The national grain reserve is putting out a tender for palletizing robots for its bagging depots, and I want us to bid. Filled bags arrive on a conveyor, and the robot stacks them on two pallets, one on each side of it. Today people do this by hand. We'd build about 120 a year. Bids that pass the technical test are ranked by price, so aim for the cheaper half of the market. Depot fitters must be able to buy bearings, motors, seals and the like from the general trade.

The bags are woven, dusty and loosely filled: up to 60 kg, 700 mm long, 440 wide and 140 thick. We need 400 an hour, each placed within 20 mm. Bag centres lie 1.1 to 2.2 m from the machine's own centre, and a stack with its pallet reaches 1.7 m. The pick-up conveyor has 60 mm rollers at 95 mm pitch, and we can't change it. A bag must not fall if power or air fails.

Roof beams hang at 3.3 m. Apart from whatever reaches out to the bags, the machine has to stay within a 1.2 m square, and it may weigh 1,200 kg, which is what the depot trucks lift. It's bolted to a concrete floor in a dusty hall, outside any explosion zone. The depot supplies the fence, 380 V three-phase with 8 kW to spare, and air at 7 bar. The tool flange has to follow ISO 9409-1 with six M10 on a 125 mm circle, because some depots will fit their own tools later.

The designer's answer:

## What the bag asks of the arm

I allow 53 kg for the gripper, so 113 kg hangs on the wrist. Forearm and wrist drive are 53 kg; carriage, upper arm and elbow drive are 101 kg. These are estimates, to be weighed on the first machine. At 400 bags an hour, a cycle may last 9 s.

## Keeping gravity off the motors

| Choice | Option | At the brief's limits | Verdict |
|---|---|---|---|
| Arm | Jointed arm | Shoulder holds 113 × 9.81 × 2.2 = 2,440 N m, plus its own links | Large drive, loses on price |
| | Gantry | Spans over 4.4 m, with legs outside the 1.2 m square | Loses |
| | Column with a sliding carriage and level links | Bearings carry the weight; only the lift works against it | Chosen |
| Lift | Ball screw, 32 mm | Whirls near 900 rpm over 2.2 m; 800 mm/s at 20 mm lead needs 2,400 | Loses |
| | Chains, no counterweight | 267 kg × 9.81 = 2,620 N at steady speed | Takes 94% of the drive's 2,800 N rating before any acceleration, loses |
| | Chains with 130 kg counterweight | 137 kg × 9.81 = 1,340 N at steady speed | Chosen |
| Grip | Suction | Woven, dusty bags leak | Loses |
| | Side clamps | 589 / (2 × 0.3) = 980 N a side at rest, on a loose bag | Loses |
| | Tines under the bag | Carry it without squeezing | Chosen |

The column slews, the carriage climbs it, and elbow and wrist turn about vertical axes. Links of 1,400 and 1,120 mm reach 2,520 mm. Folded to 136° on its tighter side, the arm still comes in to 980 mm.

## Column and lift

The column is two bent 6 mm channels welded into a 320 × 330 box. Its size comes from the counterweight inside, 226 × 240 mm in plan. Twelve 25 mm plates make up about 118 kg of it. It slides on two rods in plastic bushes.

Two 10B chains run over 32-tooth sprockets. Two size 35 roller rails guide the carriage. Its blocks stand 224 mm apart in height, so the outstretched arm's 4.3 kN m puts 4,300 / 0.224 / 2 = 9.6 kN on each at rest.

## Arm sections

The upper arm is a 6 mm box, 200 × 133 mm at the root and 140 × 102 from the knee outward. Its weakest section is at the 52 mm cable hole in the top plate: 2.8 kN m / 66,500 mm³ = 42 MPa, with the lift accelerating. The forearm is 120 × 80 × 5 tube and sees about 50 MPa at its own cable hole. Both are sized for stiffness, but sag and weld fatigue have still to be worked out.

The forearm hangs under the elbow and is cranked up by 154 mm. Without the crank, the same stroke would take the tines below the floor and cost 154 mm at the top.

## The elbow bearing sets the pace

In every pose, the elbow reducer's bearings carry (113 × 1.12 + 53 × 0.6) × 9.81 = 1,550 N m at rest. At 3 m/s² of lift this becomes 2,030, against 2,156 allowed. So the controller limits the lift to 3 m/s². Nine more kilograms at the wrist would use up the margin, which is why the gripper's frame and tines are aluminium.

## Four drives

| Axis | Worst need | Drive | Rated / peak |
|---|---|---|---|
| Slew | 1,000 kg m² stopped from 75°/s in 0.6 s: 2,180 N m | 2.3 kW, 20:1 planetary, 17 teeth on 102 | 1,600 / 3,000 N m |
| Lift | 397 × 3 + 137 × 9.81 = 2,540 N | 3 kW, 20:1 worm | 2,800 / 6,000 N |
| Elbow | 170 kg m² to 120°/s in 0.4 s: 890 N m | 1 kW, 121:1 cycloidal | 410 / 1,000 N m |
| Wrist | 10 kg m² to 220°/s in 0.2 s: 190 N m | 0.75 kW, 81:1 cycloidal | 150 / 410 N m |

At peak slew torque the pinion's tooth force is 500 N m / 42.5 mm / cos 20° = 12.5 kN. The planetary reducer's taper roller bearings are chosen for that.

All four axes have spring-applied brakes. Crush buffers end slew, lift and elbow. The slew buffer absorbs 25 kN × 40 mm = 1,000 J, against about 860 J in the loaded arm.

## Tines that stay shut without air

Seven tines a side stand at 95 mm pitch. Each is 20 mm thick, in the 35 mm gap between rollers. A 50 mm cylinder shuts each jaw through a toggle and pulls its knee 6° past the straight line, so the bag's weight locks it. Shut, the jaws leave 488 mm for the bag; open, the tips stand about 590 mm apart. Two pressers hold the bag from above. Raised, their skis stay 164 mm above the highest part of the tines' carrying edge.

## Pieces for 120 machines a year

This volume doesn't repay casting tools, so the parts are cut, bent, welded and machined.

| Pieces | Material | Process, and what it asks |
|---|---|---|
| Base, turntable, column, arm, forearm | S235 | Laser-cut or sawn, bent or rolled, welded; bearing and rail seats milled afterwards, so they need spare thickness |
| Cap, foot and hatch covers | DC01 | Laser-cut; cap and foot covers folded, with open corners |
| Pinion | 42CrMo4 | Turned, broached, hobbed, teeth hardened |
| Sprockets, idlers, chain combs | C45 | Turned or milled |
| Jaw levers, links, rockers | C45 | Laser-cut, reamed |
| Head and jaw shafts, guide rods | Hardened shaft steel | Bought ground, sawn; ends and keyseats machined |
| Guide bushes | Acetal | Turned |
| Motor adapters, wrist flange | 6061-T6 | Turned; the square elbow adapter milled |
| Tines, swing arms, gripper plates and bars | 6061-T6 | Laser-cut or sawn, drilled |
| Gripper beams | 6063-T6 | Slotted profile, sawn |
| Skis, buffer arms, trunnion ears | S235 | Laser-cut; skis and buffer arms bent |
| Conduit stands, exit plates | 304 | Cut, bent where needed |

Motors, reducers, slewing ring, rails, chains, bearings, cylinders, valves and connectors are catalogue parts. Fabric bellows cover rails and chains, and a skirt covers the slew teeth.

## Cables through a turning column

Thirteen cables, an earth wire and an air tube share a 42 mm sleeve. It lies in 2¼ turns of 120 mm radius inside the base and winds up and unwinds over the 330° of slew. Six lines go on through a drag chain into the upper arm. Four of these cross the elbow in a conduit, and signal and air reach the gripper through a second one from a mast.

## Assembly and service

The slewing ring goes on the welded base, then turntable, slew drive and column. Rails and counterweight follow, then the head shaft with its gearbox. Bars through the column carry counterweight and carriage while the chains are off, and a rear hatch reaches the counterweight's chain clamp. Carriage, arm, forearm and the gripper's bench-built frame come next, then skis, tines, cables and covers. Slots set the pinion's backlash, and jack screws take up chain stretch.

## Check against the brief

- **60 kg bag:** not shown yet. A centred bag leaves only 6% in hand at the elbow bearing, on estimated masses; gripper and forearm must be weighed before release. A bag lying 160 mm further out would use that up. A run into the lift's buffers isn't covered by the margin; the reducer must be inspected afterwards. In a power cut the brake may stop the lift at no more than 2,156 / 158.4 − 9.81 = 3.8 m/s²; its torque must be chosen for that, then tested.
- **Bag size:** met, with 488 mm of width and 164 mm of height. In length, the bag overhangs the tines by 55 mm at each end.
- **400 an hour:** to be tested. A full 1,800 mm lift takes 1.8 / 0.8 + 0.8 / 3 = 2.5 s. Two of these plus 3 s for picking and placing make 8 s, or 450 an hour.
- **Within 20 mm:** to be tested. Slew backlash alone gives 0.4 × 2,520 / 255 = 4 mm.
- **Bag centres 1.1 to 2.2 m:** met, 0.98 to 2.52 m, and 330° of slew takes in both pallets.
- **1.7 m stack:** met; the tines' undersides reach 1,919 mm. They must open above neighbouring bags, so a bag can drop by its own thickness plus about 60 mm. The placing test must include this.
- **Roller conveyor:** to be tested. A centred tine has 7.5 mm on each side, of which slew backlash can take up to 4 mm. While closing, the tips dip about 60 mm below the rollers' tops, so nothing may cross there; the buyer must be asked whether that room is free.
- **No dropped bag:** the toggles lock without air or power; to be tested with a full bag. In a power cut the brakes may let the loaded slew run on by 35° and the elbow by 45°, so the fence must allow for it.
- **3.3 m beams:** met, 3.0 m.
- **1.2 m square:** met; the base is 960 mm, and the lift motor sweeps a circle of about 980.
- **1,200 kg:** not shown. The estimate, under 1,100 kg, may leave only 8%, so the pieces' weights must be added up.
- **Concrete floor:** the base has eight 22 mm anchor holes; the anchors' pull isn't worked out yet.
- **Supply:** met for air at 7 bar. Power at 380 V is open: the motors' 7 kW leaves out losses and the 24 V supply, so the cycle's draw must be calculated against 8 kW.
- **Tool flange:** met, with six M10 on 125 mm, the dowel, the 80 mm recess and the standard's outside diameter of 160 mm. Some tools centre on that diameter, and a flange 232 mm across would be 72 mm too wide for them.
- **Dust:** bellows, skirt and seals are provided; to be tested.
- **Trade spares:** missed at the slewing ring, which comes from its maker; met for motors, seals and the smaller bearings. A ring that bearing dealers sell has still to be chosen. It must carry the outstretched arm's 4.3 kN m at rest and more in motion, and its bolt circles and teeth decide the seats, the pinion and the slew torque. The model doesn't have it.
- **Price:** not costed; the parts list must be priced and compared with the market before we bid.

The wrist has no hard stop. Only the controller protects its conduit from being wound up. This stays open until a stop that allows the full 360° is added.

design.py (build123d, millimetres) builds the pieces and their assembly, and ends with product, the parts list, where each made piece names the folder of its shop programs. Its other words: bodies: what moves as one, the first standing still; joins: how the copies of a body hold; joints: a tree, each at 0 in the pose drawn; stops: copies that meet at the end of a range; loops: pins that close a linkage; couples: gears, screws, belts and cables; cables: drawn only; order: each copy with the way it comes from, and how far; show: about six seconds of the product at work; stands: false if it is held, hung or bolted down; mounted: what a wall, door or bench holds; slings: cloth or cord fast to two bodies; carries: the load of its use; yearly: how many are made in a year; spec: the ratings, loads, sizes and flows of such a product; drives: what moves each axis; tools: tool points with their payload. Part 1 of 6:

FILE: design.py
"""Single-column bag palletizer: slew, lift, elbow and wrist, with a pneumatic tine gripper."""

import math
from functools import cache

from build123d import *


def sin(degrees):
    return math.sin(math.radians(degrees))


def cos(degrees):
    return math.cos(math.radians(degrees))


def tan(degrees):
    return math.tan(math.radians(degrees))


def circle(d, count, first=0):
    """Spots on a bolt circle."""
    return [(d / 2 * cos(first + 360 * k / count), d / 2 * sin(first + 360 * k / count)) for k in range(count)]


def grid(us, vs):
    return [(u, v) for u in us for v in vs]


def both(size, middle=0):
    return (middle - size, middle + size)


def around(middle, spots):
    return [(middle[0] + x, middle[1] + y) for x, y in spots]


def sites(face, level, spots=((0, 0),)):
    """Places on the face that looks toward "+x" ... "-z", their z pointing out of it. A spot gives the two other coordinates."""
    k = "xyz".index(face[1])
    normal = [int(face[0] + "1") * (i == k) for i in range(3)]
    return [Location(Plane((*spot[:k], level, *spot[k:]), (k > 0, k == 0, 0), normal)) for spot in spots]


# ---------------------------------------------------------------- axes and pose
UPPER_ARM, FOREARM = 1400, 1120  # slew axis to elbow, elbow to wrist
BASE_TURN, CARRIAGE_Z, ELBOW_FOLD, WRIST_TURN = -35, 1318, -86, 156
SLEW_SWING, LIFT_DOWN, LIFT_UP, WRIST_SWING, JAW_SWING, PRESSER_STROKE = 165, 700, 1100, 180, 39.5, 100
ELBOW_FOLDS, WRIST_MIDDLE = (-136, 140), 216  # the elbow folds less toward the drag chain; the wrist's range lies round its conduit's slack
SWITCH_SLOW, SWITCH_TRIP, OVERTRAVEL = 60, 5, 15  # from the ends of the lift's working stroke: slow-down switches before, limit switches and buffers beyond
PLANETARY_RATIO, WORM_RATIO, ELBOW_RATIO, WRIST_RATIO = 20, 20, 121, 81
# Crush buffers, each for its axis loaded and at full speed, and renewed after a crash: diameter, height, stroke, kN, stud
SLEW_BUFFER, LIFT_BUFFER, ELBOW_BUFFER = (36, 56, 40, 25, 8), (25, 50, 35, 7, 8), (16, 40, 28, 15, 6)

# ---------------------------------------------------------------- metric screws
PITCH = {3: 0.5, 4: 0.7, 5: 0.8, 6: 1, 8: 1.25, 10: 1.5, 12: 1.75, 16: 2, 24: 3}
CLEAR = {3: 3.4, 4: 4.5, 5: 5.5, 6: 6.6, 8: 9, 10: 11, 12: 13.5, 16: 17.5}
HEAD = {3: 5.5, 4: 7, 5: 8.5, 6: 10, 8: 13, 10: 16, 12: 18, 16: 24}
SINK = {3: 6.5, 4: 8, 5: 10, 6: 11, 8: 15, 10: 18, 12: 20, 16: 25}
SOCKET = {3: 2.5, 4: 3, 5: 4, 6: 5, 8: 6, 10: 8, 12: 10, 16: 14}
HEXAGON = {8: (13, 5.3)}  # across flats, height
KEYS = {19: (6, 6, 3.5), 22: (6, 6, 3.5), 25: (8, 7, 4), 35: (10, 8, 5), 40: (12, 8, 5)}  # DIN 6885: width, height, depth in the shaft
KEY_PLAY, SLIP = 0.3, 0.02  # over a key's back; of a hub on its shaft
G14, G14_PITCH = 13.16, 1.337  # G1/4 air ports

# ---------------------------------------------------------------- base
FLOOR, FLOOR_R, FLOOR_T = 960, 130, 15
ANCHOR_D, ANCHORS = 22, grid(both(445), both(330)) + grid(both(330), both(445))
PLINTH, PLINTH_R, WALL_T, WALL_H, DECK_T = 830, 200, 8, 105, 15
DECK_Z = FLOOR_T + WALL_H
RIB_COUNT, RIB_FROM, RIB_TO, RIB_T, RIB_HOLE = 9, 190, 380, 10, 50
SEAT_D, SEAT_BORE, SEAT_T, PILOT_H, DRAIN_HOLES = 496, 360, 22, 3, circle(382, 4, 45)
CONNECTOR_X, CONNECTOR_Z, CONNECTOR_WINDOW = 72, 47, (82, 35)  # size 16B bulkhead housings
CONNECTOR_HOLES = grid(both(51.5), both(16))
INSERT_PITCH, PHASE_PINS, BRAKE_PINS = 14.7, grid((0,), (-10, 0, 10)), grid(both(4), both(5))  # the power insert's modules
STOP_RADIUS, STOP_BLOCK, STOP_BUFFER_Z, DOG = 372, (30, 40, 45), 25, (40, 40, 54)
LOOM_D, LOOM_R, LOOM_TURNS, LOOM_START, LOOM_CORNERS = 42, 120, 2.25, 120, 19  # the cables from the floor: a coil that winds up and unwinds as the column slews
PIPE_CLAMP, PIPE_CLAMP_HOLES, PIPE_CLAMP_SINK = (71, 30, 58), grid(both(26), (0,)), 8  # DIN 3015-1 group 5
BASE_EARTH, COLUMN_EARTH, EARTH_LUG_L, EARTH_LUG_T, EARTH_WASHER = (45, 145), (120, 40), 22, 1, (6.4, 11, 0.7)  # on bare spots
JAW_BUFFER_D, JAW_BUFFER_H, BUFFER_STUD = 40, 20, 10

# ---------------------------------------------------------------- slew
MODULE, RING_TEETH, PINION_TEETH, BACKLASH = 5, 102, 17, 0.4
RING_Z, RING_H, RING_STEP, RACE_D, RING_BORE = DECK_Z + SEAT_T, 56, 10, 404, 320
OUTER_BOLTS, INNER_BOLTS, RING_SINK = circle(455, 20), circle(355, 12, 15), 16.5
TABLE_D, TABLE_T, SKIRT_T, SKIRT_H, WELL_D = 810, 25, 4, 54, 160
TABLE_RECESS, KEY_HOLE, BOLT_HATCH, BOLT_HATCHES = 2, 18, 26, grid(both(125), (190,))  # the inner ring's seat; the ways to the inner and the outer bolts
NIPPLE, NIPPLE_ROOM, GEAR_NIPPLE, RACE_NIPPLE = 8, 22, circle(520, 1, 155)[0], circle(380, 1, 60)[0]  # M8 x 1; the race's lies behind the hatch
TABLE_Z = RING_Z + RING_H - TABLE_RECESS
TABLE_TOP = TABLE_Z + TABLE_T
PINION_Y, PINION_HOLE = MODULE * (RING_TEETH + PINION_TEETH) / 2, 136
PINION_FACE, PINION_HUB, PINION_H, PINION_BORE, PINION_DROP = 42, 70, 60, 40, 90
WASHER_D, WASHER_T = 50, 8
DRIVE_PLATE, DRIVE_PLATE_T, DRIVE_SLOTS, DRIVE_SHIFT = (230, 146), 15, grid(both(96), both(50)), 2
PLANETARY_SIDE, PLANETARY_H, PLANETARY_SPIGOT, PLANETARY_HOLES = 142, 150, (130, 28), circle(165, 4, 45)

# Servo motors: flange, its thickness, length, spigot, bolt circle, screw, shaft, shaft length
SLEW_SERVO = (130, 12, 235, 110, 145, 8, 22, 55)
LIFT_SERVO = (130, 12, 290, 110, 145, 8, 22, 55)
ELBOW_SERVO = (110, 10, 118, 95, 130, 8, 19, 45)
WRIST_SERVO = (80, 8, 95, 70, 90, 6, 19, 35)
PLUG_Y, PLUG_BACK, PLUG_OUT = 13, 55, 55  # power and encoder plugs: off the middle, from the motor's end, length
# Spring-applied brakes on the input gears, inside the adapters: diameter, height, bolt circle, screw, depth under the motor's flange
ELBOW_BRAKE, WRIST_BRAKE = (84, 19, 76, 4, 38), (62, 19, 54, 3, 53)
INPUT_FLATS, INPUT_SCREW_DROP, LEAD_GLAND = 27, 14, 12  # the gland's M12 x 1.5 hole lets a key through to the input gear's set screw

# ---------------------------------------------------------------- column
FOOT_W, FOOT_FRONT, FOOT_BACK, FOOT_T, FOOT_R = 450, -235, 222, 15, 30
FOOT_BOLTS, FOOT_DOWELS = grid(both(187), (-80, 5, 75, 160)), grid(both(120), (-40,))
COLUMN_W, COLUMN_FRONT, COLUMN_BACK, COLUMN_T, COLUMN_R = 320, -115, 215, 6, 10
COLUMN_Z, HEAD_Z, HEAD_T, TOP_Z = TABLE_TOP + FOOT_T, 2775, 15, 3000
GUSSET_YS, GUSSET_W, GUSSET_T, GUSSET_SCREW_X = (-20, 100), 45, 10, 25
COVER_W, COVER_L, COVER_H, COVER_Y, SHEET_T, SHEET_R = 50, 320, 95, 40, 2, 2
POST, POST_X, POST_ZS = (16, 10, 85), 13, (12, 75)  # takes the screws in a foot cover's end
RAIL_X, RAIL_Z, RAIL_L, RAIL_W, RAIL_H, RAIL_SINK = 124, 380, 2280, 34, 29, 12  # size 35 profile rail
RAIL_HOLES = [(0, z) for z in range(20, RAIL_L, 80)]
PAD_W, PAD_T, SHOULDER_W, SHOULDER_H = 45, 15, 8, 5  # the rails' seats and their datum shoulders, milled after welding
RAIL_Y = COLUMN_FRONT - PAD_T
BLOCK_W, BLOCK_L, BLOCK_H, BLOCK_Z, BLOCK_HOLES = 70, 124, 55, 112, grid(both(25), both(25))
EYE_AT, EYE_PAD, EYE_PAD_T, EYE_WASHER = ((COLUMN_FRONT + COLUMN_BACK) / 2, 2210), 100, 25, 4
LUG, LUG_YS = (30, 50, 25), (-70, 170)
LUG_X = COLUMN_W / 2 - COLUMN_T - LUG[0] / 2
GROMMET, STAND_GROMMET, SMALL_GROMMET, BOX_GROMMET = 50, 44, 32, 12.5
HATCH_AT, HATCH, HATCH_COVER, HATCH_HOLES = (40, 440), 160, 200, grid(both(55), both(90))  # the way to the cables and the earth screw
CHAIN_HATCH_W, BLIND_HOLE, SIDE_PLUG_AT = 120, 26, (40, 450)  # the way to the counterweight's comb from behind
ARM_CABLE_HOLE, MOTOR_CABLE_X, SLEW_CABLE_Z, LIFT_CABLE_Z = (-45, 1560), 95, 360, 2600
DUCT_W, DUCT_H, DUCT_T, DUCT_Z, ARM_DUCT_L, LIFT_DUCT_L = 50, 30, 2, 700, 700, 1650  # keep the cables off the counterweight
ARM_DUCT_X, LIFT_DUCT_Y = COLUMN_T + (DUCT_H - COLUMN_W) / 2, COLUMN_BACK - COLUMN_T - DUCT_H / 2
CAP_W, CAP_FRONT, CAP_BACK = 335, -212, 222
CAP_SCREWS = sites("-x", -CAP_W / 2, grid((-80, 10, 100, 190), (HEAD_T / 2,))) + sites("+x", CAP_W / 2, grid((100, 190), (HEAD_T / 2,)))

# ---------------------------------------------------------------- lift drive
CHAIN_PITCH, ROLLER_D, CHAIN_INSIDE, CHAIN_OUTSIDE, CHAIN_H = 15.875, 10.16, 9.65, 16.3, 14.7  # ISO 606 10B-1
SPROCKET_TEETH, SPROCKET_TIP, SPROCKET_T, SPROCKET_HUB, SPROCKET_L, CHAIN_X, CHAIN_SPAN = 32, 169, 9, 70, 30, 35, 156
ROLLER_SEAT, TOOTH_FLANK = 5.2, 26
SPROCKET_R = CHAIN_PITCH / 2 / sin(180 / SPROCKET_TEETH)
# Pillow blocks: bore, centre height, length, width, bolt pitch, foot, housing, insert length, bolt slot, set screw
HEAD_PILLOW, JAW_PILLOW = (35, 47.6, 167, 48, 127, 18, 92, 43, (20, 17), 8), (25, 29, 112, 20, 90, 10, 57, 30, (10, 10), 5)
HEAD_PILLOW_X, HEAD_WASHER, SHAFT_Y, SHAFT_Z = 95, (13, 30, 6), -65, HEAD_Z + HEAD_T + HEAD_PILLOW[1]
HEAD_SHAFT_D, HEAD_SHAFT_FROM, HEAD_SHAFT_TO, SPROCKET_KEY, GEARBOX_KEY = 35, -125, 340, 32, 80
SPROCKET_KEY_X = CHAIN_X + (SPROCKET_L - SPROCKET_T / 2) / 2
IDLER_Z = SHAFT_Z - CHAIN_SPAN * CHAIN_PITCH
IDLER_BEARING, IDLER_SPAN, IDLER_COLLAR, IDLER_HUB_L, IDLER_BRACKET_T = (25, 52, 15), 104, 31, 16, 6  # bearing 6205
IDLER_SCREW_X, IDLER_SCREW_Z, IDLER_WINDOW, HEAD_WINDOW = 80, 30, (64, 245, 475), (55, -165, 35, 45)
TAKE_UP, LET_OFF, IDLER_BRACKET_H = 35, 5, 130  # the idlers' travel down and up; it is more than the 16 that two links fewer give back
IDLER_PAD, IDLER_PAD_Z = (30, 12, 100), IDLER_Z - (TAKE_UP - LET_OFF) / 2
IDLER_FACE = COLUMN_FRONT - IDLER_PAD[1]
JACK_LUG, JACK_X, JACK_Y, JACK_L = (20, 25, 20), 76, IDLER_FACE - IDLER_BRACKET_T / 2, 80
JACK_Z = IDLER_Z + IDLER_BRACKET_H / 2 + 2 * LET_OFF + JACK_LUG[2]
GEARBOX_PLATE, GEARBOX_PLATE_T, GEARBOX_GAP = (85, 235, 85), 20, 27  # half width, below and above the shaft
GEARBOX_W, GEARBOX_HALF, GEARBOX_LOW, WORM_DROP, GEARBOX_NECK, GEARBOX_SPIGOT = 130, 103, 135, 90, 150, 110  # size 090
GEARBOX_X = COLUMN_W / 2 + GEARBOX_PLATE_T + GEARBOX_GAP + GEARBOX_W / 2
GEARBOX_HOLES, HOLLOW_L, GEARBOX_SPACER_D = circle(130, 4, 45), 140, 45
TORQUE_ARM_L, TORQUE_ARM_T, TORQUE_BUSH_L = 200, 6, 32  # the gearbox hangs on the head shaft, and a rubber bush takes its torque
COMB_W, COMB_H, COMB_BACK, COMB_TEETH, KEEPER_T = 90, 72, 39, 5, 12
COMB_T, COMB_HOLES = COMB_BACK + 7.5, grid(both(15), (-24, 0, 24))
COMB_Z, WEIGHT_COMB_Z = SHAFT_Z - 87.5 * CHAIN_PITCH, SHAFT_Z - 55.5 * CHAIN_PITCH
BUFFER_Y, BUFFER_BRACKET = -160, (25, 65, 75)
LIFT_RANGE, COMB_ENDS = (-LIFT_DOWN - OVERTRAVEL, LIFT_UP + OVERTRAVEL), (COMB_Z - COMB_H / 2 - LIFT_DOWN, COMB_Z + COMB_H / 2 + LIFT_UP)
BUFFER_ZS = (COMB_ENDS[0] - OVERTRAVEL - LIFT_BUFFER[1], COMB_ENDS[1] + OVERTRAVEL + LIFT_BUFFER[1])
SWITCH, SWITCH_X, SWITCH_HOLES, SWITCH_SINK = (20, 8, 32), 14, grid((0,), both(10)), 3.5  # flat inductive switch
SWITCH_ZS = (COMB_ENDS[0] - SWITCH_TRIP, COMB_ENDS[0] + SWITCH_SLOW, COMB_ENDS[1] - SWITCH_SLOW, COMB_ENDS[1] + SWITCH_TRIP)
WEIGHT_W, WEIGHT_FRONT, WEIGHT_BACK, WEIGHT_T, WEIGHT_COUNT, WEIGHT_END_T = 226, -116, 124, 25, 12, 10
WEIGHT_Y, WEIGHT_H = SHAFT_Y + SPROCKET_R, WEIGHT_COUNT * WEIGHT_T + 2 * WEIGHT_END_T
WEIGHT_Z = WEIGHT_COMB_Z - COMB_H / 2 - WEIGHT_H
TIE_RODS, TIE_ROD_L, GUIDES, GUIDE_D, BUSH_D, BUSH_L = grid(both(85), (0,)), 370, grid(both(75), (84,)), 20, 25, 25
BUSH_GROOVE, BUSH_GROOVE_W, BUSH_GROOVE_D, BUSH_RING_T, BUSH_ROOM = -WEIGHT_END_T - 0.3, 1.3, 23.9, 1.2, 38  # DIN 471 25
UPRIGHT_T, GUIDE_L = 12, HEAD_Z - TABLE_TOP - 2

# ---------------------------------------------------------------- carriage and upper arm
CARRIAGE_W, CARRIAGE_H, CARRIAGE_T, ROOT_T, SIDE_SKIRT_T, SIDE_SKIRT_W = 335, 360, 15, 20, 5, 82
CARRIAGE_Y = RAIL_Y - BLOCK_H
ROOT_Y = CARRIAGE_Y - CARRIAGE_T - ROOT_T
BLOCK_SPOTS = grid(both(RAIL_X), both(BLOCK_Z))
BLOCK_SCREWS, BLOCK_SINK = [(x + dx, z + dz) for x, z in BLOCK_SPOTS for dx, dz in BLOCK_HOLES], 9
ROOT_SCREWS, ROOT_SINK = grid(range(-124, 125, 62), (-158, 72)) + grid(both(52), (106, 155)), 13
ROOT_DOWELS = grid(both(70), (-20,))
COMB_SCREWS, COMB_SINK = [(x, z + COMB_Z - CARRIAGE_Z) for x, z in COMB_HOLES], 12
SKIRT_SCREWS = grid((CARRIAGE_Y - CARRIAGE_T / 2,), (-112, 0, 112))
ARM_T, ARM_ROOT_W, ARM_W, ARM_BOTTOM, ARM_ROOT_TOP, ARM_TOP, ARM_KNEE, ARM_BEND_R = 6, 200, 140, -78, 55, 24, 1000, 10
ARM_HOLE = (-256, -20)
BELLOWS_FRONT, BELLOWS_BACK, FOLD_DEPTH, FOLD_COUNT, CLOTH_T, FRAME_T, LIP_L, LIP_Y = -205, -122, 21, 65, 0.4, 1.5, 16, -165
LOWER_SETTLED, UPPER_SETTLED = (30, 4), (13, 9)  # the folds that have sunk together under their weight, and their pitch
PARKING_ZS = [z - BLIND_HOLE / 2 for z in (CARRIAGE_Z - CARRIAGE_H / 2, WEIGHT_Z)]  # bars through the column carry arm and counterweight while the chains are off
DRAG_X, DRAG_YS, DRAG_TOPS, DRAG_LOOP_Z = -252, (-45, -271), (1495, 1230), 732
DRAG_W, DRAG_H, DRAG_PITCH, DRAG_T, DRAG_HOLES = 80, 35, 62.5, 2, grid(both(30), (-12, -36))
BRACKET_T, BRACKET_R, DRAG_FOOT_HOLES = 6, 8, grid((-89,), both(38, DRAG_TOPS[0] - 24))
STAND_Y, STAND_X, STAND_W, STAND_L, STAND_H, STAND_T = -1110, 232, 54, 60, 92, 3
STAND_FOOT, STAND_HOLES, STAND_BORE, GLAND_THREAD = (115, 70), grid(both(48), both(25)), 52, 32

# ---------------------------------------------------------------- elbow
ELBOW_Z, ELBOW_D, PIPE_T, ELBOW_H, PLATE_T, ELBOW_GAP, HUB_H = -83, 270, 8, 114, 20, 24, 91
# Cycloidal reducers: flange, its underside and top, lower spigot, upper spigot, output, its face
ELBOW_REDUCER, WRIST_REDUCER = (222, 0, 20, 190, 190, 160, -46), (145, 0, 20, 120, 105, 96, -27)
REDUCER_TOP, SEAL_Z, SEAL, INPUT_D = 39, 49, (30, 47, 7), 30
ELBOW_CASE_HOLES, ELBOW_OUTPUT_HOLES = circle(206, 16, 11.25), circle(120, 8)
NECK_FLANGE, NECK_D, NECK_TOP, NECK_PILOT, NECK_HOLES = 62, 110, 121, 56, circle(74, 4, 45)
ADAPTER_SIDE, ADAPTER_H, ADAPTER_R, ADAPTER_SINK = 120, 52, 6, 7
ELBOW_LUG, ELBOW_LUG_R, ELBOW_STOP_RS = (25, 20, 20), 112, (99, 133)
ELBOW_BUFFER_ANGLE, ELBOW_BUFFER_BACK = 33, 36  # where a buffer's axis touches the lug's circle, and its foot from there; the lug meets it 2 degrees past the range
STIFFENER, HOUSING_RING, HOUSING_RING_Z = (196, 10), (226, 25), 67  # bore and thickness; they keep hub and housing round where the arms pull on them
SKIM, ELBOW_SKIM_D, WRIST_SKIM_D = 1, 225, 148  # the reducers' seats, cut after welding
DRAIN_D, ELBOW_DRAINS, WRIST_DRAINS = 7, circle(238, 4, 45), circle(176, 4, 45)
GREASE_PLUG, ELBOW_PLUG_R = 8, 68  # M8 x 1, one to fill and one to vent each reducer
CENTRE_BORE, CAP_H = 30, 8  # under each reducer, shut by a sealing cap
FACE_RING_D, FACE_RING_SINK = 40, 1.5  # the O-ring's recess round that bore, inside the circle of the output's screws

# ---------------------------------------------------------------- forearm and wrist
TUBE_W, TUBE_H, TUBE_T, TUBE_R, TUBE_Z = 120, 80, 5, 10, -44
CRANK_FROM, CRANK_TO, CRANK_ANGLE = 410, 810, 21
CRANK_RISE, CRANK_L = (CRANK_TO - CRANK_FROM) * tan(CRANK_ANGLE), (CRANK_TO - CRANK_FROM) / cos(CRANK_ANGLE)
EXIT_X, EXIT_PLATE, EXIT_HOLES, EXIT_BORE = -180, (90, 56), grid(both(36), both(19)), 44
WRIST_Z, WRIST_D, WRIST_H = 85, 220, 92
WRIST_CASE_HOLES, WRIST_OUTPUT_HOLES = circle(133, 12, 15), circle(56, 6)
WRIST_ADAPTER_FLANGE, WRIST_ADAPTER_D, WRIST_ADAPTER_TOP = 32, 120, 119
FLANGE_Z, FLANGE_D, FLANGE_RECESS = -79, 160, 23
TOOL_HOLES, TOOL_DOWEL, TOOL_PILOT = circle(125, 6), circle(125, 1, 30), 80  # ISO 9409-1-125-6-M10
DOWEL_SEAT, DOWEL_SLIP, DOWEL_OUT = 9.98, 10.03, 10
PIN_COLLAR, COLLAR_SEAT = (14, 2), (15, 2.5)  # keeps a diamond pin between its two plates
MAST_SIDE, MAST_T, MAST_FROM, MAST_TO, MAST_HOLES = 45, 4, -10, 425, grid((0,), (12, 52))
MAST_REACH, MAST_ARM_W, MAST_ARM_T, MAST_ARM_TURN = 170, 50, 6, 29
MAST_GUSSET, MAST_GUSSET_Y, TIE_ZS = (40, 4, 60), 16, (244, 272)
MAST_GUSSET_X = (MAST_SIDE / 2 - MAST_GUSSET_Y * cos(MAST_ARM_TURN)) / sin(MAST_ARM_TURN)
MAST_FLAT = WRIST_D / 2 - 1.5

# ---------------------------------------------------------------- gripper
TOP_XS, TOP_W, TOP_T = (-190, 125), 264, 12
TOP_BORE, CENTRING_BORE, CENTRING_H = 70, 60, 6
BEAM_L, BEAM_W, BEAM_H, BEAM_Y, BEAM_TOP, SLOT_ZS, BEAM_CORE = 656, 30, 60, 105, -31, both(15), 6.8  # 30 x 60 profile, slot 8
BEAM_Z, BEAM_BOTTOM = BEAM_TOP - BEAM_H / 2, BEAM_TOP - BEAM_H
HANGER_W, HANGER_H, HANGER_T, HANGER_X = 52, 82, 12, 98
HANGER_TOP_HOLES, HANGER_HOLES = grid((-17, 0, 17), (0,)), grid(both(14), [BEAM_Z + TOP_T + z for z in SLOT_ZS])
JAW_X, END_T, END_IN, END_OUT, END_HALF, END_SLOT = 232, 10, -82, 103, 166, (-55, 29.5)
JAW_Z = BEAM_BOTTOM - END_T - JAW_PILLOW[1]
END_HOLES, JAW_PILLOW_Y = grid((-65, 78), both(BEAM_Y)), 145
JAW_SHAFT_D, JAW_END_D, SLEEVE_D, SWING_Y, SWING_T, SWING_HUB, JAW_KEY = 25, 20, 47, 178, 20, 70, 32
BAR, BAR_L, BAR_X, BAR_ZS, TINE_T, TINE_YS = 20, 620, 40, (-90, -187), 20, range(-285, 286, 95)
TINE_IN, TINE_OUT, TINE_TOP, TINE_SOLE, TINE_TIP, TINE_SINK = 12, 54, -82, -268, -130, 7
# Each jaw is shut by a toggle: lever, link and rocker, their knee pulled past the straight line until the piston bottoms. The bag's weight then locks it.
LEVER_L, LEVER_T, LEVER_HUB, LEVER_EYE, PIN_D = 50, 25, 50, 26, 12
LINK_L, LINK_W, LINK_T, LINK_ANGLE, PAST_CENTRE = 60, 24, 5, 109, 6
ROCKER_L, ROCKER_T, ROCKER_HUB, ROCKER_EYE, ROCKER_BORE, SIDE_PLAY = 45, 12, 28, 22, 16, 0.2
CYLINDER_SLOPE, CYLINDER_REACH, CYLINDER_D, CYLINDER_BORE, CYLINDER_BACK, TRUNNION_W, CLEVIS_W = 10, 68, 55, 50, 125, 58, 24
KNEE_AT = (LEVER_L + LINK_L * cos(LINK_ANGLE), LINK_L * sin(LINK_ANGLE))
PIVOT_AT = (KNEE_AT[0] + ROCKER_L * cos(LINK_ANGLE + PAST_CENTRE), KNEE_AT[1] + ROCKER_L * sin(LINK_ANGLE + PAST_CENTRE))
TRUNNION_AT = (KNEE_AT[0] + CYLINDER_REACH * cos(CYLINDER_SLOPE), KNEE_AT[1] + CYLINDER_REACH * sin(CYLINDER_SLOPE))
PORT_X, FRONT_PORT_X, BORE_END, BORE_STROKE, PISTON_L, EXHAUST_Y, EXHAUST_L, REED_X = 114, -4, 100, 50, 18, 45, 52, 88
REED_Z = 31  # top of the switch's rail, over the cylinder's axis
EXHAUST_TURN = 15  # the valve is turned down about its port, so that its fitting passes under the forearm's crank
EAR_T, EAR_R, EAR_HOLE_XS = 10, 14, (0, 28, 92)
EAR_Y, END_TOP = END_SLOT[1] + EAR_T / 2, JAW_PILLOW[1] + END_T
STOP_ARM_W, STOP_ARM_T, STOP_ARM_FROM, STOP_ARM_BEND, STOP_ARM_L, STOP_ARM_ANGLE = 66, 10, -42, 80, 62, 30
STOP_ARM_HOLES = grid(both(24), both(23))
PRESSER_X, PRESSER_BODY, PRESSER_TOOL, PRESSER_ROD_Y, PRESSER_HOLES = 105, (42, 93, 168), (38, 90, 12), 32, grid(both(13), both(15))
PRESSER_Z = -TOP_T - PRESSER_BODY[2] - PRESSER_STROKE - PRESSER_TOOL[2]
SHOE, SKI_X, SKI_W, SKI_T, SKI_HALF, SKI_TIP, SKI_ANGLE, SKI_YS = (76, 270, 10), 28, 20, 6, 175, 68, 42, both(115)
SHELF_T, SHELF_XS, SHELF_YS, SHELF_HOLES = 5, (-185, 240), (135, 320), grid((-172, -148, 148, 172), (BEAM_Y,))
SHELF_TOP = BEAM_TOP + SHELF_T
VALVES_AT, VALVES, VALVE_HOLES, VALVE_PORTS, VALVE_PORT_Z = (-8, 200), (124, 100, 20), grid(both(55), both(35)), range(-48, 49, 12), 7
VALVE_PLUG, VALVE_PLUG_L, VALVE_ENTRY = (44, 10), 35, (-43.5, 42)  # on the terminal's back, and in the box's
REGULATOR_AT, REGULATOR_HOLES, BOWL_D = (216, 200), [(-15, -15), (15, 15)], 30
BOX_AT, BOX, BOX_WALL, LID_H, BOX_HOLE, BOX_PORT_Z = (125, 190), (130, 90, 64), 3, 8, (38, 0), 17
BOX_FEET, LID_HOLES = grid((42,), both(27)), grid(both(58), both(38))
BOARD, BOARD_AT, BOARD_Z, BOARD_TAP, BOARD_HOLES = (70, 62, 1.6), (-24, 0), 9, 7.5, grid(both(30.5), both(26.5))
TRUNK_SOCKET, VALVE_SOCKET, SENSOR_SOCKETS = (28, 0), (-28, -7.5), grid(range(-24, 13, 9), (20,))  # on the board
SHELF_GLAND_AT, SHELF_GLAND_TURN = (-15, 287), 185  # its mouth lies level, so that the conduit passes under the forearm

# ---------------------------------------------------------------- conduits
ARCH_Z, ARCH_LEAN = 1768, 32
WRIST_ARCH_LEADS, WRIST_ARCH = (58, 60), [(352, -70, 533), (448, -130, 410), (398, -190, 228), (110, -250, 60)]


# ================================================================ features
DOWNWARD, UPWARD = (Align.CENTER, Align.CENTER, Align.MAX), (Align.CENTER, Align.CENTER, Align.MIN)
CUT = Mode.SUBTRACT


def block(xs, ys, zs, mode=Mode.ADD):
    """A box between two limits on each axis."""
    with Locations((sum(xs) / 2, sum(ys) / 2, sum(zs) / 2)):
        Box(abs(xs[1] - xs[0]), abs(ys[1] - ys[0]), abs(zs[1] - zs[0]), mode=mode)


def boss(places, d, height):
    with Locations(*places):
        Cylinder(d / 2, height, align=UPWARD)


def drill(places, d, depth):
    with Locations(*places):
        Cylinder(d / 2, depth, align=DOWNWARD, mode=CUT)


def tap_blind(places, size, depth):
    """A blind thread, its core hole three pitches deeper and ending in the drill's point."""
    core, deep = size - PITCH[size], depth + 3 * PITCH[size]
    drill(places, size, depth)
    drill(places, core, deep)
    with Locations(*places), Locations((0, 0, -deep)):
        Cone(0, core / 2, core / 2 / tan(59), align=DOWNWARD, mode=CUT)


def counterbore(places, size, sink, depth):
    drill(places, CLEAR[size], depth)
    drill(places, SINK[size], sink)


def countersink(places, size, depth):
    """For an ISO 10642 head."""
    drill(places, CLEAR[size], depth)
    with Locations(*places):
        Cone(0, 1.12 * size, 1.12 * size, align=DOWNWARD, mode=CUT)


def key_top(shaft):
    """How far a key's back lies from the shaft's axis."""
    return shaft / 2 + KEYS[shaft][1] - KEYS[shaft][2]


def keyway(shaft, zs):
    """A hub's keyway, along z on the +x side."""
    block((0, key_top(shaft) + KEY_PLAY), both(KEYS[shaft][0] / 2), zs, CUT)


def fitted_key(shaft, zs):
    """The key that a bought shaft comes with."""
    block((0, key_top(shaft)), both(KEYS[shaft][0] / 2), zs)


def keyseats(shaft, seats):
    """The outlines of a shaft's keyseats (middle, length), on their floor."""
    with BuildSketch(Plane.YZ.offset(shaft / 2 - KEYS[shaft][2])) as outline:
        for z, length in seats:
            with Locations((0, z)):
                SlotOverall(length, KEYS[shaft][0], rotation=90)
    return outline.sketch


def chamfered(corners):
    """The points of a profile whose corners are (r, z) or (r, z, chamfer)."""
    points = []
    for k, (r, z, *size) in enumerate(corners):
        for other in (corners[k - 1], corners[(k + 1) % len(corners)]) if size else ():
            share = size[0] / math.dist((r, z), other[:2])
            points.append((r + (other[0] - r) * share, z + (other[1] - z) * share))
        points += [] if size else [(r, z)]
    return points


def half_section(corners):
    with BuildSketch(Plane.XZ) as outline:
        Polygon(*chamfered(corners), align=None)
    return outline.sketch


def ring_profile(bore, d, low, high, edge=0.5):
    return [(bore / 2, low, edge), (d / 2, low, edge), (d / 2, high, edge), (bore / 2, high, edge)]


def rounded(plane, corners):
    """An outline whose corners are (u, v) or (u, v, radius)."""
    with BuildSketch(plane) as outline:
        Polygon(*[corner[:2] for corner in corners], align=None)
        for u, v, *radius in corners:
            if radius:
                fillet(outline.vertices().sort_by_distance((u, v, 0))[0], radius[0])
    return outline.sketch


def bent(plane, path, t, r):
    """The section of a sheet of thickness t that lies left of path and is bent to the inside radius r at each corner."""
    points = [Vector(*p) for p in path]
    lefts = [Vector(0, 0, 1).cross((q - p).normalized()) for p, q in zip(points, points[1:])]
    near, far = [], []
    for k, point in enumerate(points):
        before, after = lefts[max(k - 1, 0)], lefts[min(k, len(lefts) - 1)]
        across, turn = point + (before + after) * (t / (1 + before.dot(after))), before.cross(after).Z
        near.append((point.X, point.Y, *([r + t * (turn > 0)] if turn else [])))
        far.append((across.X, across.Y, *([r + t * (turn < 0)] if turn else [])))
    return rounded(plane, near + far[::-1])


def gear_outline(teeth, backlash, first, root_radius=0):
    """A spur gear with involute flanks of 20 degrees, one tooth at the angle first."""
    pitch = MODULE * teeth / 2
    base, root, tip = pitch * cos(20), pitch - 1.25 * MODULE, pitch + MODULE
    start = max(base, root - 0.5)

    def flank(r):
        roll = math.acos(base / max(r, base))
        half = (math.pi * MODULE / 2 - backlash) / (2 * pitch) + tan(20) - math.radians(20) - math.tan(roll) + roll
        return (r * math.cos(half), r * math.sin(half))

    upper = [flank(start + (tip - start) * (k / 5) ** 1.5) for k in range(6)]
    lower, foot = [(x, -y) for x, y in upper], flank(root - 1)
    with BuildSketch() as tooth:
        with BuildLine():
            Spline(*upper)
            ThreePointArc(upper[-1], (tip, 0), lower[-1])
            Spline(*lower)
            Polyline(lower[0], (foot[0], -foot[1]), foot, upper[0])
        make_face()
    with BuildSketch() as outline:
        Circle(root)
        with PolarLocations(0, teeth, first):
            add(tooth.sketch)
        if root_radius:
            fillet([corner for corner in outline.vertices() if abs(math.hypot(corner.X, corner.Y) - root) < 0.01 and abs(corner.Y) > 0.01], root_radius)
    return outline.sketch


def sprocket_outline():
    """Roller seats with straight flanks, one seat on +x."""
    seat, flank = ROLLER_SEAT, TOOTH_FLANK
    foot = (-seat * sin(flank), seat * cos(flank))
    rim = (foot[0] + 10 * cos(flank), foot[1] + 10 * sin(flank))
    with BuildSketch() as gap:
        with BuildLine():
            ThreePointArc(foot, (-seat, 0), (foot[0], -foot[1]))
            Polyline(foot, rim, (rim[0], -rim[1]), (foot[0], -foot[1]))
        make_face()
    with BuildSketch() as outline:
        Circle(SPROCKET_TIP / 2)
        with PolarLocations(SPROCKET_R, SPROCKET_TEETH):
            add(gap.sketch, mode=CUT)
    return outline.sketch


# ================================================================ base
SADDLE_SITE, CLAMP_SITE = (Rot(0, 0, LOOM_START + turn) * Pos(LOOM_R, 0, 0) for turn in (0, 360 * LOOM_TURNS))
SADDLE_SPOTS, CLAMP_SPOTS = ([tuple((site * Pos(*spot)).position)[:2] for spot in PIPE_CLAMP_HOLES] for site in (SADDLE_SITE, CLAMP_SITE))


def make_floor_plate():
    with BuildPart() as plate:
        with BuildSketch():
            RectangleRounded(FLOOR, FLOOR, FLOOR_R)
        extrude(amount=FLOOR_T)
        drill(sites("+z", FLOOR_T, ANCHORS), ANCHOR_D, FLOOR_T)
        drill(sites("+z", FLOOR_T, DRAIN_HOLES), 9, FLOOR_T)
        drill(sites("+z", FLOOR_T, [*SADDLE_SPOTS, BASE_EARTH]), 6, FLOOR_T)
    return plate.part


def make_plinth_wall():
    with BuildPart() as wall:
        half = PLINTH / 2
        extrude(bent(Plane.XY, [(half, 0), (half, half), (-half, half), (-half, 0)], WALL_T, PLINTH_R - WALL_T), WALL_H)
    return wall.part


CONNECTOR_SITES = sites("+y", PLINTH / 2, grid(both(CONNECTOR_X), (CONNECTOR_Z,)))
AIR_INLET_SITE = sites("+y", PLINTH / 2, [(0, CONNECTOR_Z)])


def make_plinth_rear_wall():
    with BuildPart() as wall:
        add(make_plinth_wall())
        with BuildSketch(*[Plane(place) for place in CONNECTOR_SITES]):
            RectangleRounded(*CONNECTOR_WINDOW, 4)
        extrude(amount=-WALL_T, mode=CUT)
        drill([place * Pos(*spot) for place in CONNECTOR_SITES for spot in CONNECTOR_HOLES], 4, WALL_T)
        drill(AIR_INLET_SITE, 16, WALL_T)
    return wall.part


def make_base_rib():
    with BuildPart() as rib:
        with BuildSketch(Plane.XZ):
            Rectangle(RIB_TO - RIB_FROM, WALL_H)
            Circle(RIB_HOLE / 2, mode=CUT)
        extrude(amount=RIB_T / 2, both=True)
    return rib.part


PILOT_R = RACE_D / 2 - 0.15


def make_seat_ring():
    """Its pilot centres the slewing ring."""
    with BuildPart() as ring:
        revolve(half_section([(SEAT_BORE / 2, 0), (SEAT_D / 2, 0), (SEAT_D / 2, SEAT_T), (PILOT_R, SEAT_T), (PILOT_R, SEAT_T + PILOT_H), (SEAT_BORE / 2, SEAT_T + PILOT_H)]), Axis.Z)
        drill(sites("+z", SEAT_T + PILOT_H, DRAIN_HOLES), 9, SEAT_T + PILOT_H)
        drill(sites("+z", SEAT_T, OUTER_BOLTS), 16, SEAT_T)
    return ring.part


def make_deck():
    with BuildPart() as deck:
        with BuildSketch():
            RectangleRounded(PLINTH, PLINTH, PLINTH_R)
            Circle(SEAT_D / 2 + 0.2, mode=CUT)
        extrude(amount=DECK_T)
    return deck.part


SLEW_BUFFERS = sites("-x", -STOP_BLOCK[0] / 2, [(0, STOP_BUFFER_Z)]) + sites("+x", STOP_BLOCK[0] / 2, [(0, STOP_BUFFER_Z)])


def make_slew_stop():
    with BuildPart() as stop:
        Box(*STOP_BLOCK, align=UPWARD)
        drill(SLEW_BUFFERS[:1], SLEW_BUFFER[4], STOP_BLOCK[0])
    return stop.part


def connector(*contacts):
    """Bulkhead housing with its keyed insert; the wall's face is z = 0. contacts: spots and diameter of each kind."""
    with BuildPart() as housing:
        with BuildSketch():
            RectangleRounded(113, 43, 5)
        extrude(amount=4)
        with BuildSketch():
            RectangleRounded(93, 43, 5)
        extrude(amount=29)
        block(both(39), both(17), (-20, 0))
        block(both(39), both(17), (18, 29), CUT)
        for pins, pin_d in contacts:
            boss(sites("+z", 18, pins), pin_d, 8)
        drill(sites("+z", 4, CONNECTOR_HOLES), CLEAR[4], 4)
    return housing.part


def make_power_connector():
    """One module for each motor, which takes its three phases and its brake's pair."""
    modules = grid([(k - 1.5) * INSERT_PITCH for k in range(4)], (0,))
    phases, brakes = ([spot for module in modules for spot in around(module, pins)] for pins in (PHASE_PINS, BRAKE_PINS))
    return connector((phases, 4), (brakes, 1.6))


def make_signal_connector():
    return connector((grid(range(-33, 34, 6), range(-10, 11, 4)), 1.6))


def make_earth_lug():
    """A ring terminal, its barrel toward +y."""
    with BuildPart() as lug:
        with BuildSketch():
            Circle(6)
            Rectangle(6, EARTH_LUG_L, align=(Align.CENTER, Align.MIN))
            Circle(3.2, mode=CUT)
        extrude(amount=EARTH_LUG_T)
        boss(sites("-y", EARTH_LUG_L, [(0, 3)]), 5.6, 10)
    return lug.part


def make_air_inlet():
    with BuildPart() as inlet:
        with BuildSketch():
            RegularPolygon(11, 6, major_radius=False, rotation=30)
        extrude(amount=7)
        boss(sites("+z", 7), 18, 14)
        boss(sites("-z", 0), 16, 20)
        drill(sites("+z", 21), 10.2, 41)
    return inlet.part


def pipe_clamp(align):
    with BuildPart() as body:
        Box(*PIPE_CLAMP, align=align)
        drill(sites("+y", PIPE_CLAMP[1] / 2, [(0, body.part.center().Z)]), LOOM_D, PIPE_CLAMP[1])
    return body.part


def make_cable_saddle():
    """Holds the fixed end of the loom's coil."""
    with BuildPart() as saddle:
        add(pipe_clamp(UPWARD))
        counterbore(sites("+z", PIPE_CLAMP[2], PIPE_CLAMP_HOLES), 6, PIPE_CLAMP_SINK, PIPE_CLAMP[2])
    return saddle.part


def make_cable_clamp():
    """Holds the coil's turning end, under the turntable."""
    with BuildPart() as clamp:
        add(pipe_clamp(DOWNWARD))
        drill(sites("+z", 0, PIPE_CLAMP_HOLES), 6, 12)
    return clamp.part


def make_crush_buffer(size):
    """A steel tube that folds at its beads, between two caps."""
    d, height, stroke, _, screw = size
    with BuildPart() as buffer:
        revolve(half_section([(0, 0), (d / 2, 0), (d / 2, height, 1), (0, height)]), Axis.Z)
        with Locations(*[(0, 0, height - stroke * k / 4) for k in (1, 2, 3)]):
            Torus(d / 2 + 0.5, 1.2, mode=CUT)
        boss(sites("-z", 0), screw, BUFFER_STUD)
    return buffer.part


def make_jaw_buffer():
    with BuildPart() as buffer:
        Cylinder(JAW_BUFFER_D / 2, JAW_BUFFER_H, align=UPWARD)
        fillet(buffer.edges().sort_by(Axis.Z)[-1], 2)
        boss(sites("-z", 0), 8, BUFFER_STUD)
    return buffer.part


# ================================================================ slew
def race(play):
    """The corners of the ball track between the slewing ring's two rings."""
    r, middle = RACE_D / 2 + play, RING_H / 2
    return [(r, middle - 8 - play), (r + 8, middle - play), (r + 8, middle + play + 0.5), (r, middle + 8.5 + play)]


def make_ring_outer():
    top = RING_H - RING_STEP
    with BuildPart() as ring:
        extrude(gear_outline(RING_TEETH, 0, 90 - BASE_TURN), top)
        revolve(half_section([(0, 0), (RACE_D / 2 + 0.05, 0), *race(0.05), (RACE_D / 2 + 0.05, top), (0, top)]), Axis.Z, mode=CUT)
        counterbore(sites("+z", top, OUTER_BOLTS), 16, RING_SINK, top)
    return ring.part


RING_TAPS = sites("+z", RING_H, INNER_BOLTS)


def make_ring_inner():
    with BuildPart() as ring:
        revolve(half_section([(RING_BORE / 2, RING_STEP, 1), (RACE_D / 2, RING_STEP), *race(0), (RACE_D / 2, RING_H), (RING_BORE / 2, RING_H, 1)]), Axis.Z)
        drill(RING_TAPS, 16, 32)
        drill(sites("+z", RING_H, [RACE_NIPPLE]), 5, RING_H / 2 + 3)
        drill([Location(Plane((*RACE_NIPPLE, RING_H / 2), z_dir=(-RACE_NIPPLE[0], -RACE_NIPPLE[1], 0)))], 4, RING_H / 2)
    return ring.part


TABLE_SEAT = (RING_BORE / 2 - 2, RACE_D / 2 + 0.05)
NIPPLES = sites("+z", TABLE_T, [GEAR_NIPPLE, RACE_NIPPLE])


def make_turntable():
    """The recess under it is the inner ring's seat and pilot."""
    with BuildPart() as table:
        with BuildSketch():
            Circle(TABLE_D / 2)
            Circle(WELL_D / 2, mode=CUT)
            with Locations((0, PINION_Y)):
                Circle(PINION_HOLE / 2, mode=CUT)
        extrude(amount=TABLE_T)
        revolve(half_section([(TABLE_SEAT[0], 0), (TABLE_SEAT[1], 0), (TABLE_SEAT[1], TABLE_RECESS), (TABLE_SEAT[0], TABLE_RECESS)]), Axis.Z, mode=CUT)
        drill(sites("+z", TABLE_T, BOLT_HATCHES), BOLT_HATCH, TABLE_T)
        drill(NIPPLES, NIPPLE, TABLE_T)
        counterbore(sites("+z", TABLE_T, INNER_BOLTS), 16, RING_SINK, TABLE_T)
        drill(sites("+z", TABLE_T, FOOT_BOLTS), 16, TABLE_T)
        drill(sites("+z", TABLE_T, FOOT_DOWELS), DOWEL_SEAT, TABLE_T)
        drill(sites("+z", TABLE_T, FOOT_DOWELS[1:]), *COLLAR_SEAT)
        drill(sites("+z", TABLE_T, [(x, y + PINION_Y) for x, y in DRIVE_SLOTS]), 12, TABLE_T)
        drill(sites("+z", TABLE_T, CLAMP_SPOTS), CLEAR[6], TABLE_T)
    return table.part


def make_turntable_skirt():
    """Rolled from one strip and welded at the back."""
    with BuildPart() as skirt:
        with BuildSketch():
            Circle(TABLE_D / 2)
            Circle(TABLE_D / 2 - SKIRT_T, mode=CUT)
        extrude(amount=SKIRT_H)
    return skirt.part


def make_slew_dog():
    with BuildPart() as dog:
        Box(*DOG, align=DOWNWARD)
    return dog.part


def make_grease_nipple():
    """DIN 71412 A."""
    with BuildPart() as nipple:
        revolve(half_section([(1, -5.5), (NIPPLE / 2, -5.5, 0.4), (NIPPLE / 2, 0), (2.5, 0), (2.5, 6), (3.25, 7), (3.25, 8), (2.2, 10), (1, 10)]), Axis.Z)
        with BuildSketch():
            RegularPolygon(4.5, 6, major_radius=False)
            Circle(1, mode=CUT)
        extrude(amount=3)
    return nipple.part


def make_slew_drive_plate():
    """Its slots set the pinion's backlash."""
    with BuildPart() as plate:
        with BuildSketch():
            RectangleRounded(*DRIVE_PLATE, 10)
            Circle(PLANETARY_SPIGOT[0] / 2 + 0.2, mode=CUT)
            with Locations(*DRIVE_SLOTS):
                SlotCenterToCenter(2 * DRIVE_SHIFT, CLEAR[12], rotation=90, mode=CUT)
        extrude(amount=DRIVE_PLATE_T)
        countersink(sites("-z", 0, PLANETARY_HOLES), 10, DRIVE_PLATE_T)
    return plate.part


PINION = [(PINION_BORE / 2, 0, 1), (MODULE * (PINION_TEETH + 2) / 2, 0), (MODULE * (PINION_TEETH + 2) / 2, PINION_FACE),
          (PINION_HUB / 2, PINION_FACE), (PINION_HUB / 2, PINION_H, 1), (PINION_BORE / 2, PINION_H, 1)]


def make_pinion():
    with BuildPart() as pinion:
        extrude(gear_outline(PINION_TEETH, BACKLASH, 180, MODULE / 2), PINION_FACE)
        revolve(half_section([(0, 0), (PINION_HUB / 2, 0), PINION[4], (0, PINION_H)]), Axis.Z)
        bore = PINION_BORE / 2
        revolve(half_section([(0, 0), (bore + 1, 0), (bore, 1), (bore, PINION_H - 1), (bore + 1, PINION_H), (0, PINION_H)]), Axis.Z, mode=CUT)
        keyway(PINION_BORE, (0, PINION_H))
    return pinion.part


END_WASHER = [(0, 0), (WASHER_D / 2, 0, 0.5), (WASHER_D / 2, WASHER_T, 0.5), (0, WASHER_T)]


def make_end_washer():
    """Holds the pinion, or the lift's gearbox, on its shaft."""
    with BuildPart() as washer:
        revolve(half_section(END_WASHER), Axis.Z)
        countersink(sites("+z", WASHER_T), 10, WASHER_T)
    return washer.part


def motor_holes(servo):
    return circle(servo[4], 4, 45)

def make_planetary_case():
    """The output flange is z = 0, the motor's seat on top."""
    with BuildPart() as case:
        with BuildSketch():
            RectangleRounded(PLANETARY_SIDE, PLANETARY_SIDE, 12)
        extrude(amount=PLANETARY_H - 40)
        with BuildSketch(Plane.XY.offset(PLANETARY_H - 40)):
            RectangleRounded(SLEW_SERVO[0], SLEW_SERVO[0], 10)
        extrude(amount=40)
        boss(sites("-z", 0), *PLANETARY_SPIGOT)
        drill(sites("-z", -PLANETARY_SPIGOT[1]), 55.1, PLANETARY_SPIGOT[1] + 20)
        drill(sites("-z", 20), 110, 48.05)
        drill(sites("-z", 68), 52.1, 14.15)
        drill(sites("+z", PLANETARY_H), 40.1, 82)
        drill(sites("+z", PLANETARY_H), SLEW_SERVO[3], 6)
        drill(sites("-z", 0, PLANETARY_HOLES), 10, 24)
        drill(sites("+z", PLANETARY_H, motor_holes(SLEW_SERVO)), 8, 18)
    return case.part


PLANETARY_TIP = 2 - PINION_DROP


def make_planetary_output():
    shoulder = PINION_H - PINION_DROP
    with BuildPart() as output:
        revolve(half_section([(0, PLANETARY_TIP), (PINION_BORE / 2, PLANETARY_TIP, 1), (PINION_BORE / 2, shoulder), (27.5, shoulder), (27.5, 20.05), (54, 20.05), (54, 68), (0, 68)]), Axis.Z)
        fitted_key(PINION_BORE, (PLANETARY_TIP + 4, shoulder - 4))
        drill(sites("-z", PLANETARY_TIP), 10, 26)
    return output.part


def input_socket(servo, face):
    """The keyed bore in a reducer's input that takes the shaft of a motor seated at z = face."""
    drill(sites("+z", face), servo[6], servo[7] + 3)
    keyway(servo[6], (face - servo[7], face))


def make_planetary_input():
    with BuildPart() as sleeve:
        boss(sites("+z", 68.1), 40, PLANETARY_H - 77)
        boss(sites("+z", 68.1), 52, 14)
        input_socket(SLEW_SERVO, PLANETARY_H)
    return sleeve.part


def servo_plugs(servo):
    """Where the power and the encoder cable leave their plugs."""
    if servo == WRIST_SERVO:
        return sites("-z", servo[2] - 42, grid((servo[0] / 2 + 8,), both(10)))
    return sites("+x", servo[0] / 2 + PLUG_OUT, grid(both(PLUG_Y), (servo[2] - PLUG_BACK,)))


def make_servo(servo):
    """Housing with stator, encoder and keyed plugs; the flange's face is z = 0 and the shaft points down."""
    side, flange, length, spigot, _, screw, shaft, _ = servo
    end = length - (0 if servo == WRIST_SERVO else 24)
    with BuildPart() as case:
        with BuildSketch():
            RectangleRounded(side, side, side / 14)
        extrude(amount=flange)
        with BuildSketch(Plane.XY.offset(flange)):
            Rectangle(side, side)
            with Locations(*grid(both(side / 2), both(side / 2))):
                RectangleRounded(0.36 * side, 0.36 * side, 0.09 * side, mode=CUT)
        extrude(amount=end - flange)
        with BuildSketch(Plane.XY.offset(flange + 6)):
            with PolarLocations(side / 2, 4), Locations(*grid((0,), both(0.24 * side) + both(0.17 * side))):
                Rectangle(3, 0.03 * side)
        extrude(amount=end - flange - 20, mode=CUT)
        if servo == WRIST_SERVO:
            for y in both(10):
                block((side / 2, side / 2 + 16), both(8, y), (length - 42, length - 20))
            with BuildSketch(Plane.XY.offset(length - 19)):
                Rectangle(side, side)
                Rectangle(side - 2, side - 2, mode=CUT)
            extrude(amount=1, mode=CUT)  # the seam under the encoder's cap
            drill(sites("+z", length, grid(both(0.42 * side), both(0.24 * side))), 6, 3)
        else:
            boss(sites("+z", end), 0.66 * side, length - end)
            boss(sites("+z", end, grid(both(0.44 * side), both(0.26 * side)) + grid(both(0.26 * side), both(0.44 * side))), 7, 4)
            block((side / 2, side / 2 + 10), both(2 * PLUG_Y), both(16, length - PLUG_BACK))
            boss([place * Rot(180, 0, 0) for place in servo_plugs(servo)], 22, PLUG_OUT)
        boss(sites("-z", 0), spigot, 3)
        drill(sites("-z", -3), shaft + 6.1, flange + 8)
        drill(sites("-z", flange + 5), 0.5 * side + 1, end - flange - 25)
        drill(sites("+z", flange, motor_holes(servo)), CLEAR[screw], flange)
    return case.part


def make_rotor(servo):
    side, flange, length, _, _, _, shaft, out = servo
    top = length - (21 if servo == WRIST_SERVO else 45)
    with BuildPart() as rotor:
        revolve(half_section([(0, -out), (shaft / 2, -out, 1), (shaft / 2, -4), (shaft / 2 + 3, -4), (shaft / 2 + 3, flange + 5.05), (side / 4, flange + 5.05), (side / 4, top), (0, top)]), Axis.Z)
        fitted_key(shaft, (3 - out, -10))
    return rotor.part


def make_slew_motor():
    return make_servo(SLEW_SERVO)


def make_slew_rotor():
    return make_rotor(SLEW_SERVO)


# ================================================================ column
GUIDE_SPOTS = [(x, y + WEIGHT_Y) for x, y in GUIDES]
BELLOWS_FOOT_HOLES = [*grid(both(CARRIAGE_W / 2 + 11), (LIP_Y,)), (0, BELLOWS_FRONT - 11)]


def make_foot_plate():
    with BuildPart() as plate:
        with BuildSketch():
            with Locations((0, (FOOT_FRONT + FOOT_BACK) / 2)):
                RectangleRounded(FOOT_W, FOOT_BACK - FOOT_FRONT, FOOT_R)
            Circle(WELL_D / 2, mode=CUT)
        extrude(amount=FOOT_T)
        drill(sites("+z", FOOT_T, FOOT_BOLTS), CLEAR[16], FOOT_T)
        drill(sites("+z", FOOT_T, FOOT_DOWELS), DOWEL_SLIP, FOOT_T)
        drill(sites("+z", FOOT_T, GUIDE_SPOTS), GUIDE_D + 0.25, FOOT_T)
        drill(sites("+z", FOOT_T, BELLOWS_FOOT_HOLES), 4, FOOT_T)
        drill(sites("+z", FOOT_T, CLAMP_SPOTS), 13, FOOT_T)
        drill(sites("+z", FOOT_T, INNER_BOLTS), KEY_HOLE, FOOT_T)
        drill(sites("+z", FOOT_T, BOLT_HATCHES), BOLT_HATCH, FOOT_T)
        drill(sites("+z", FOOT_T, [RACE_NIPPLE]), NIPPLE_ROOM, FOOT_T)
        drill(sites("+z", FOOT_T, [COLUMN_EARTH]), 6, FOOT_T)
    return plate.part


def column_sites(face, level, spots):
    """Sites on a column half, from their heights above the floor."""
    return sites(face, level, [(u, z - COLUMN_Z) for u, z in spots])
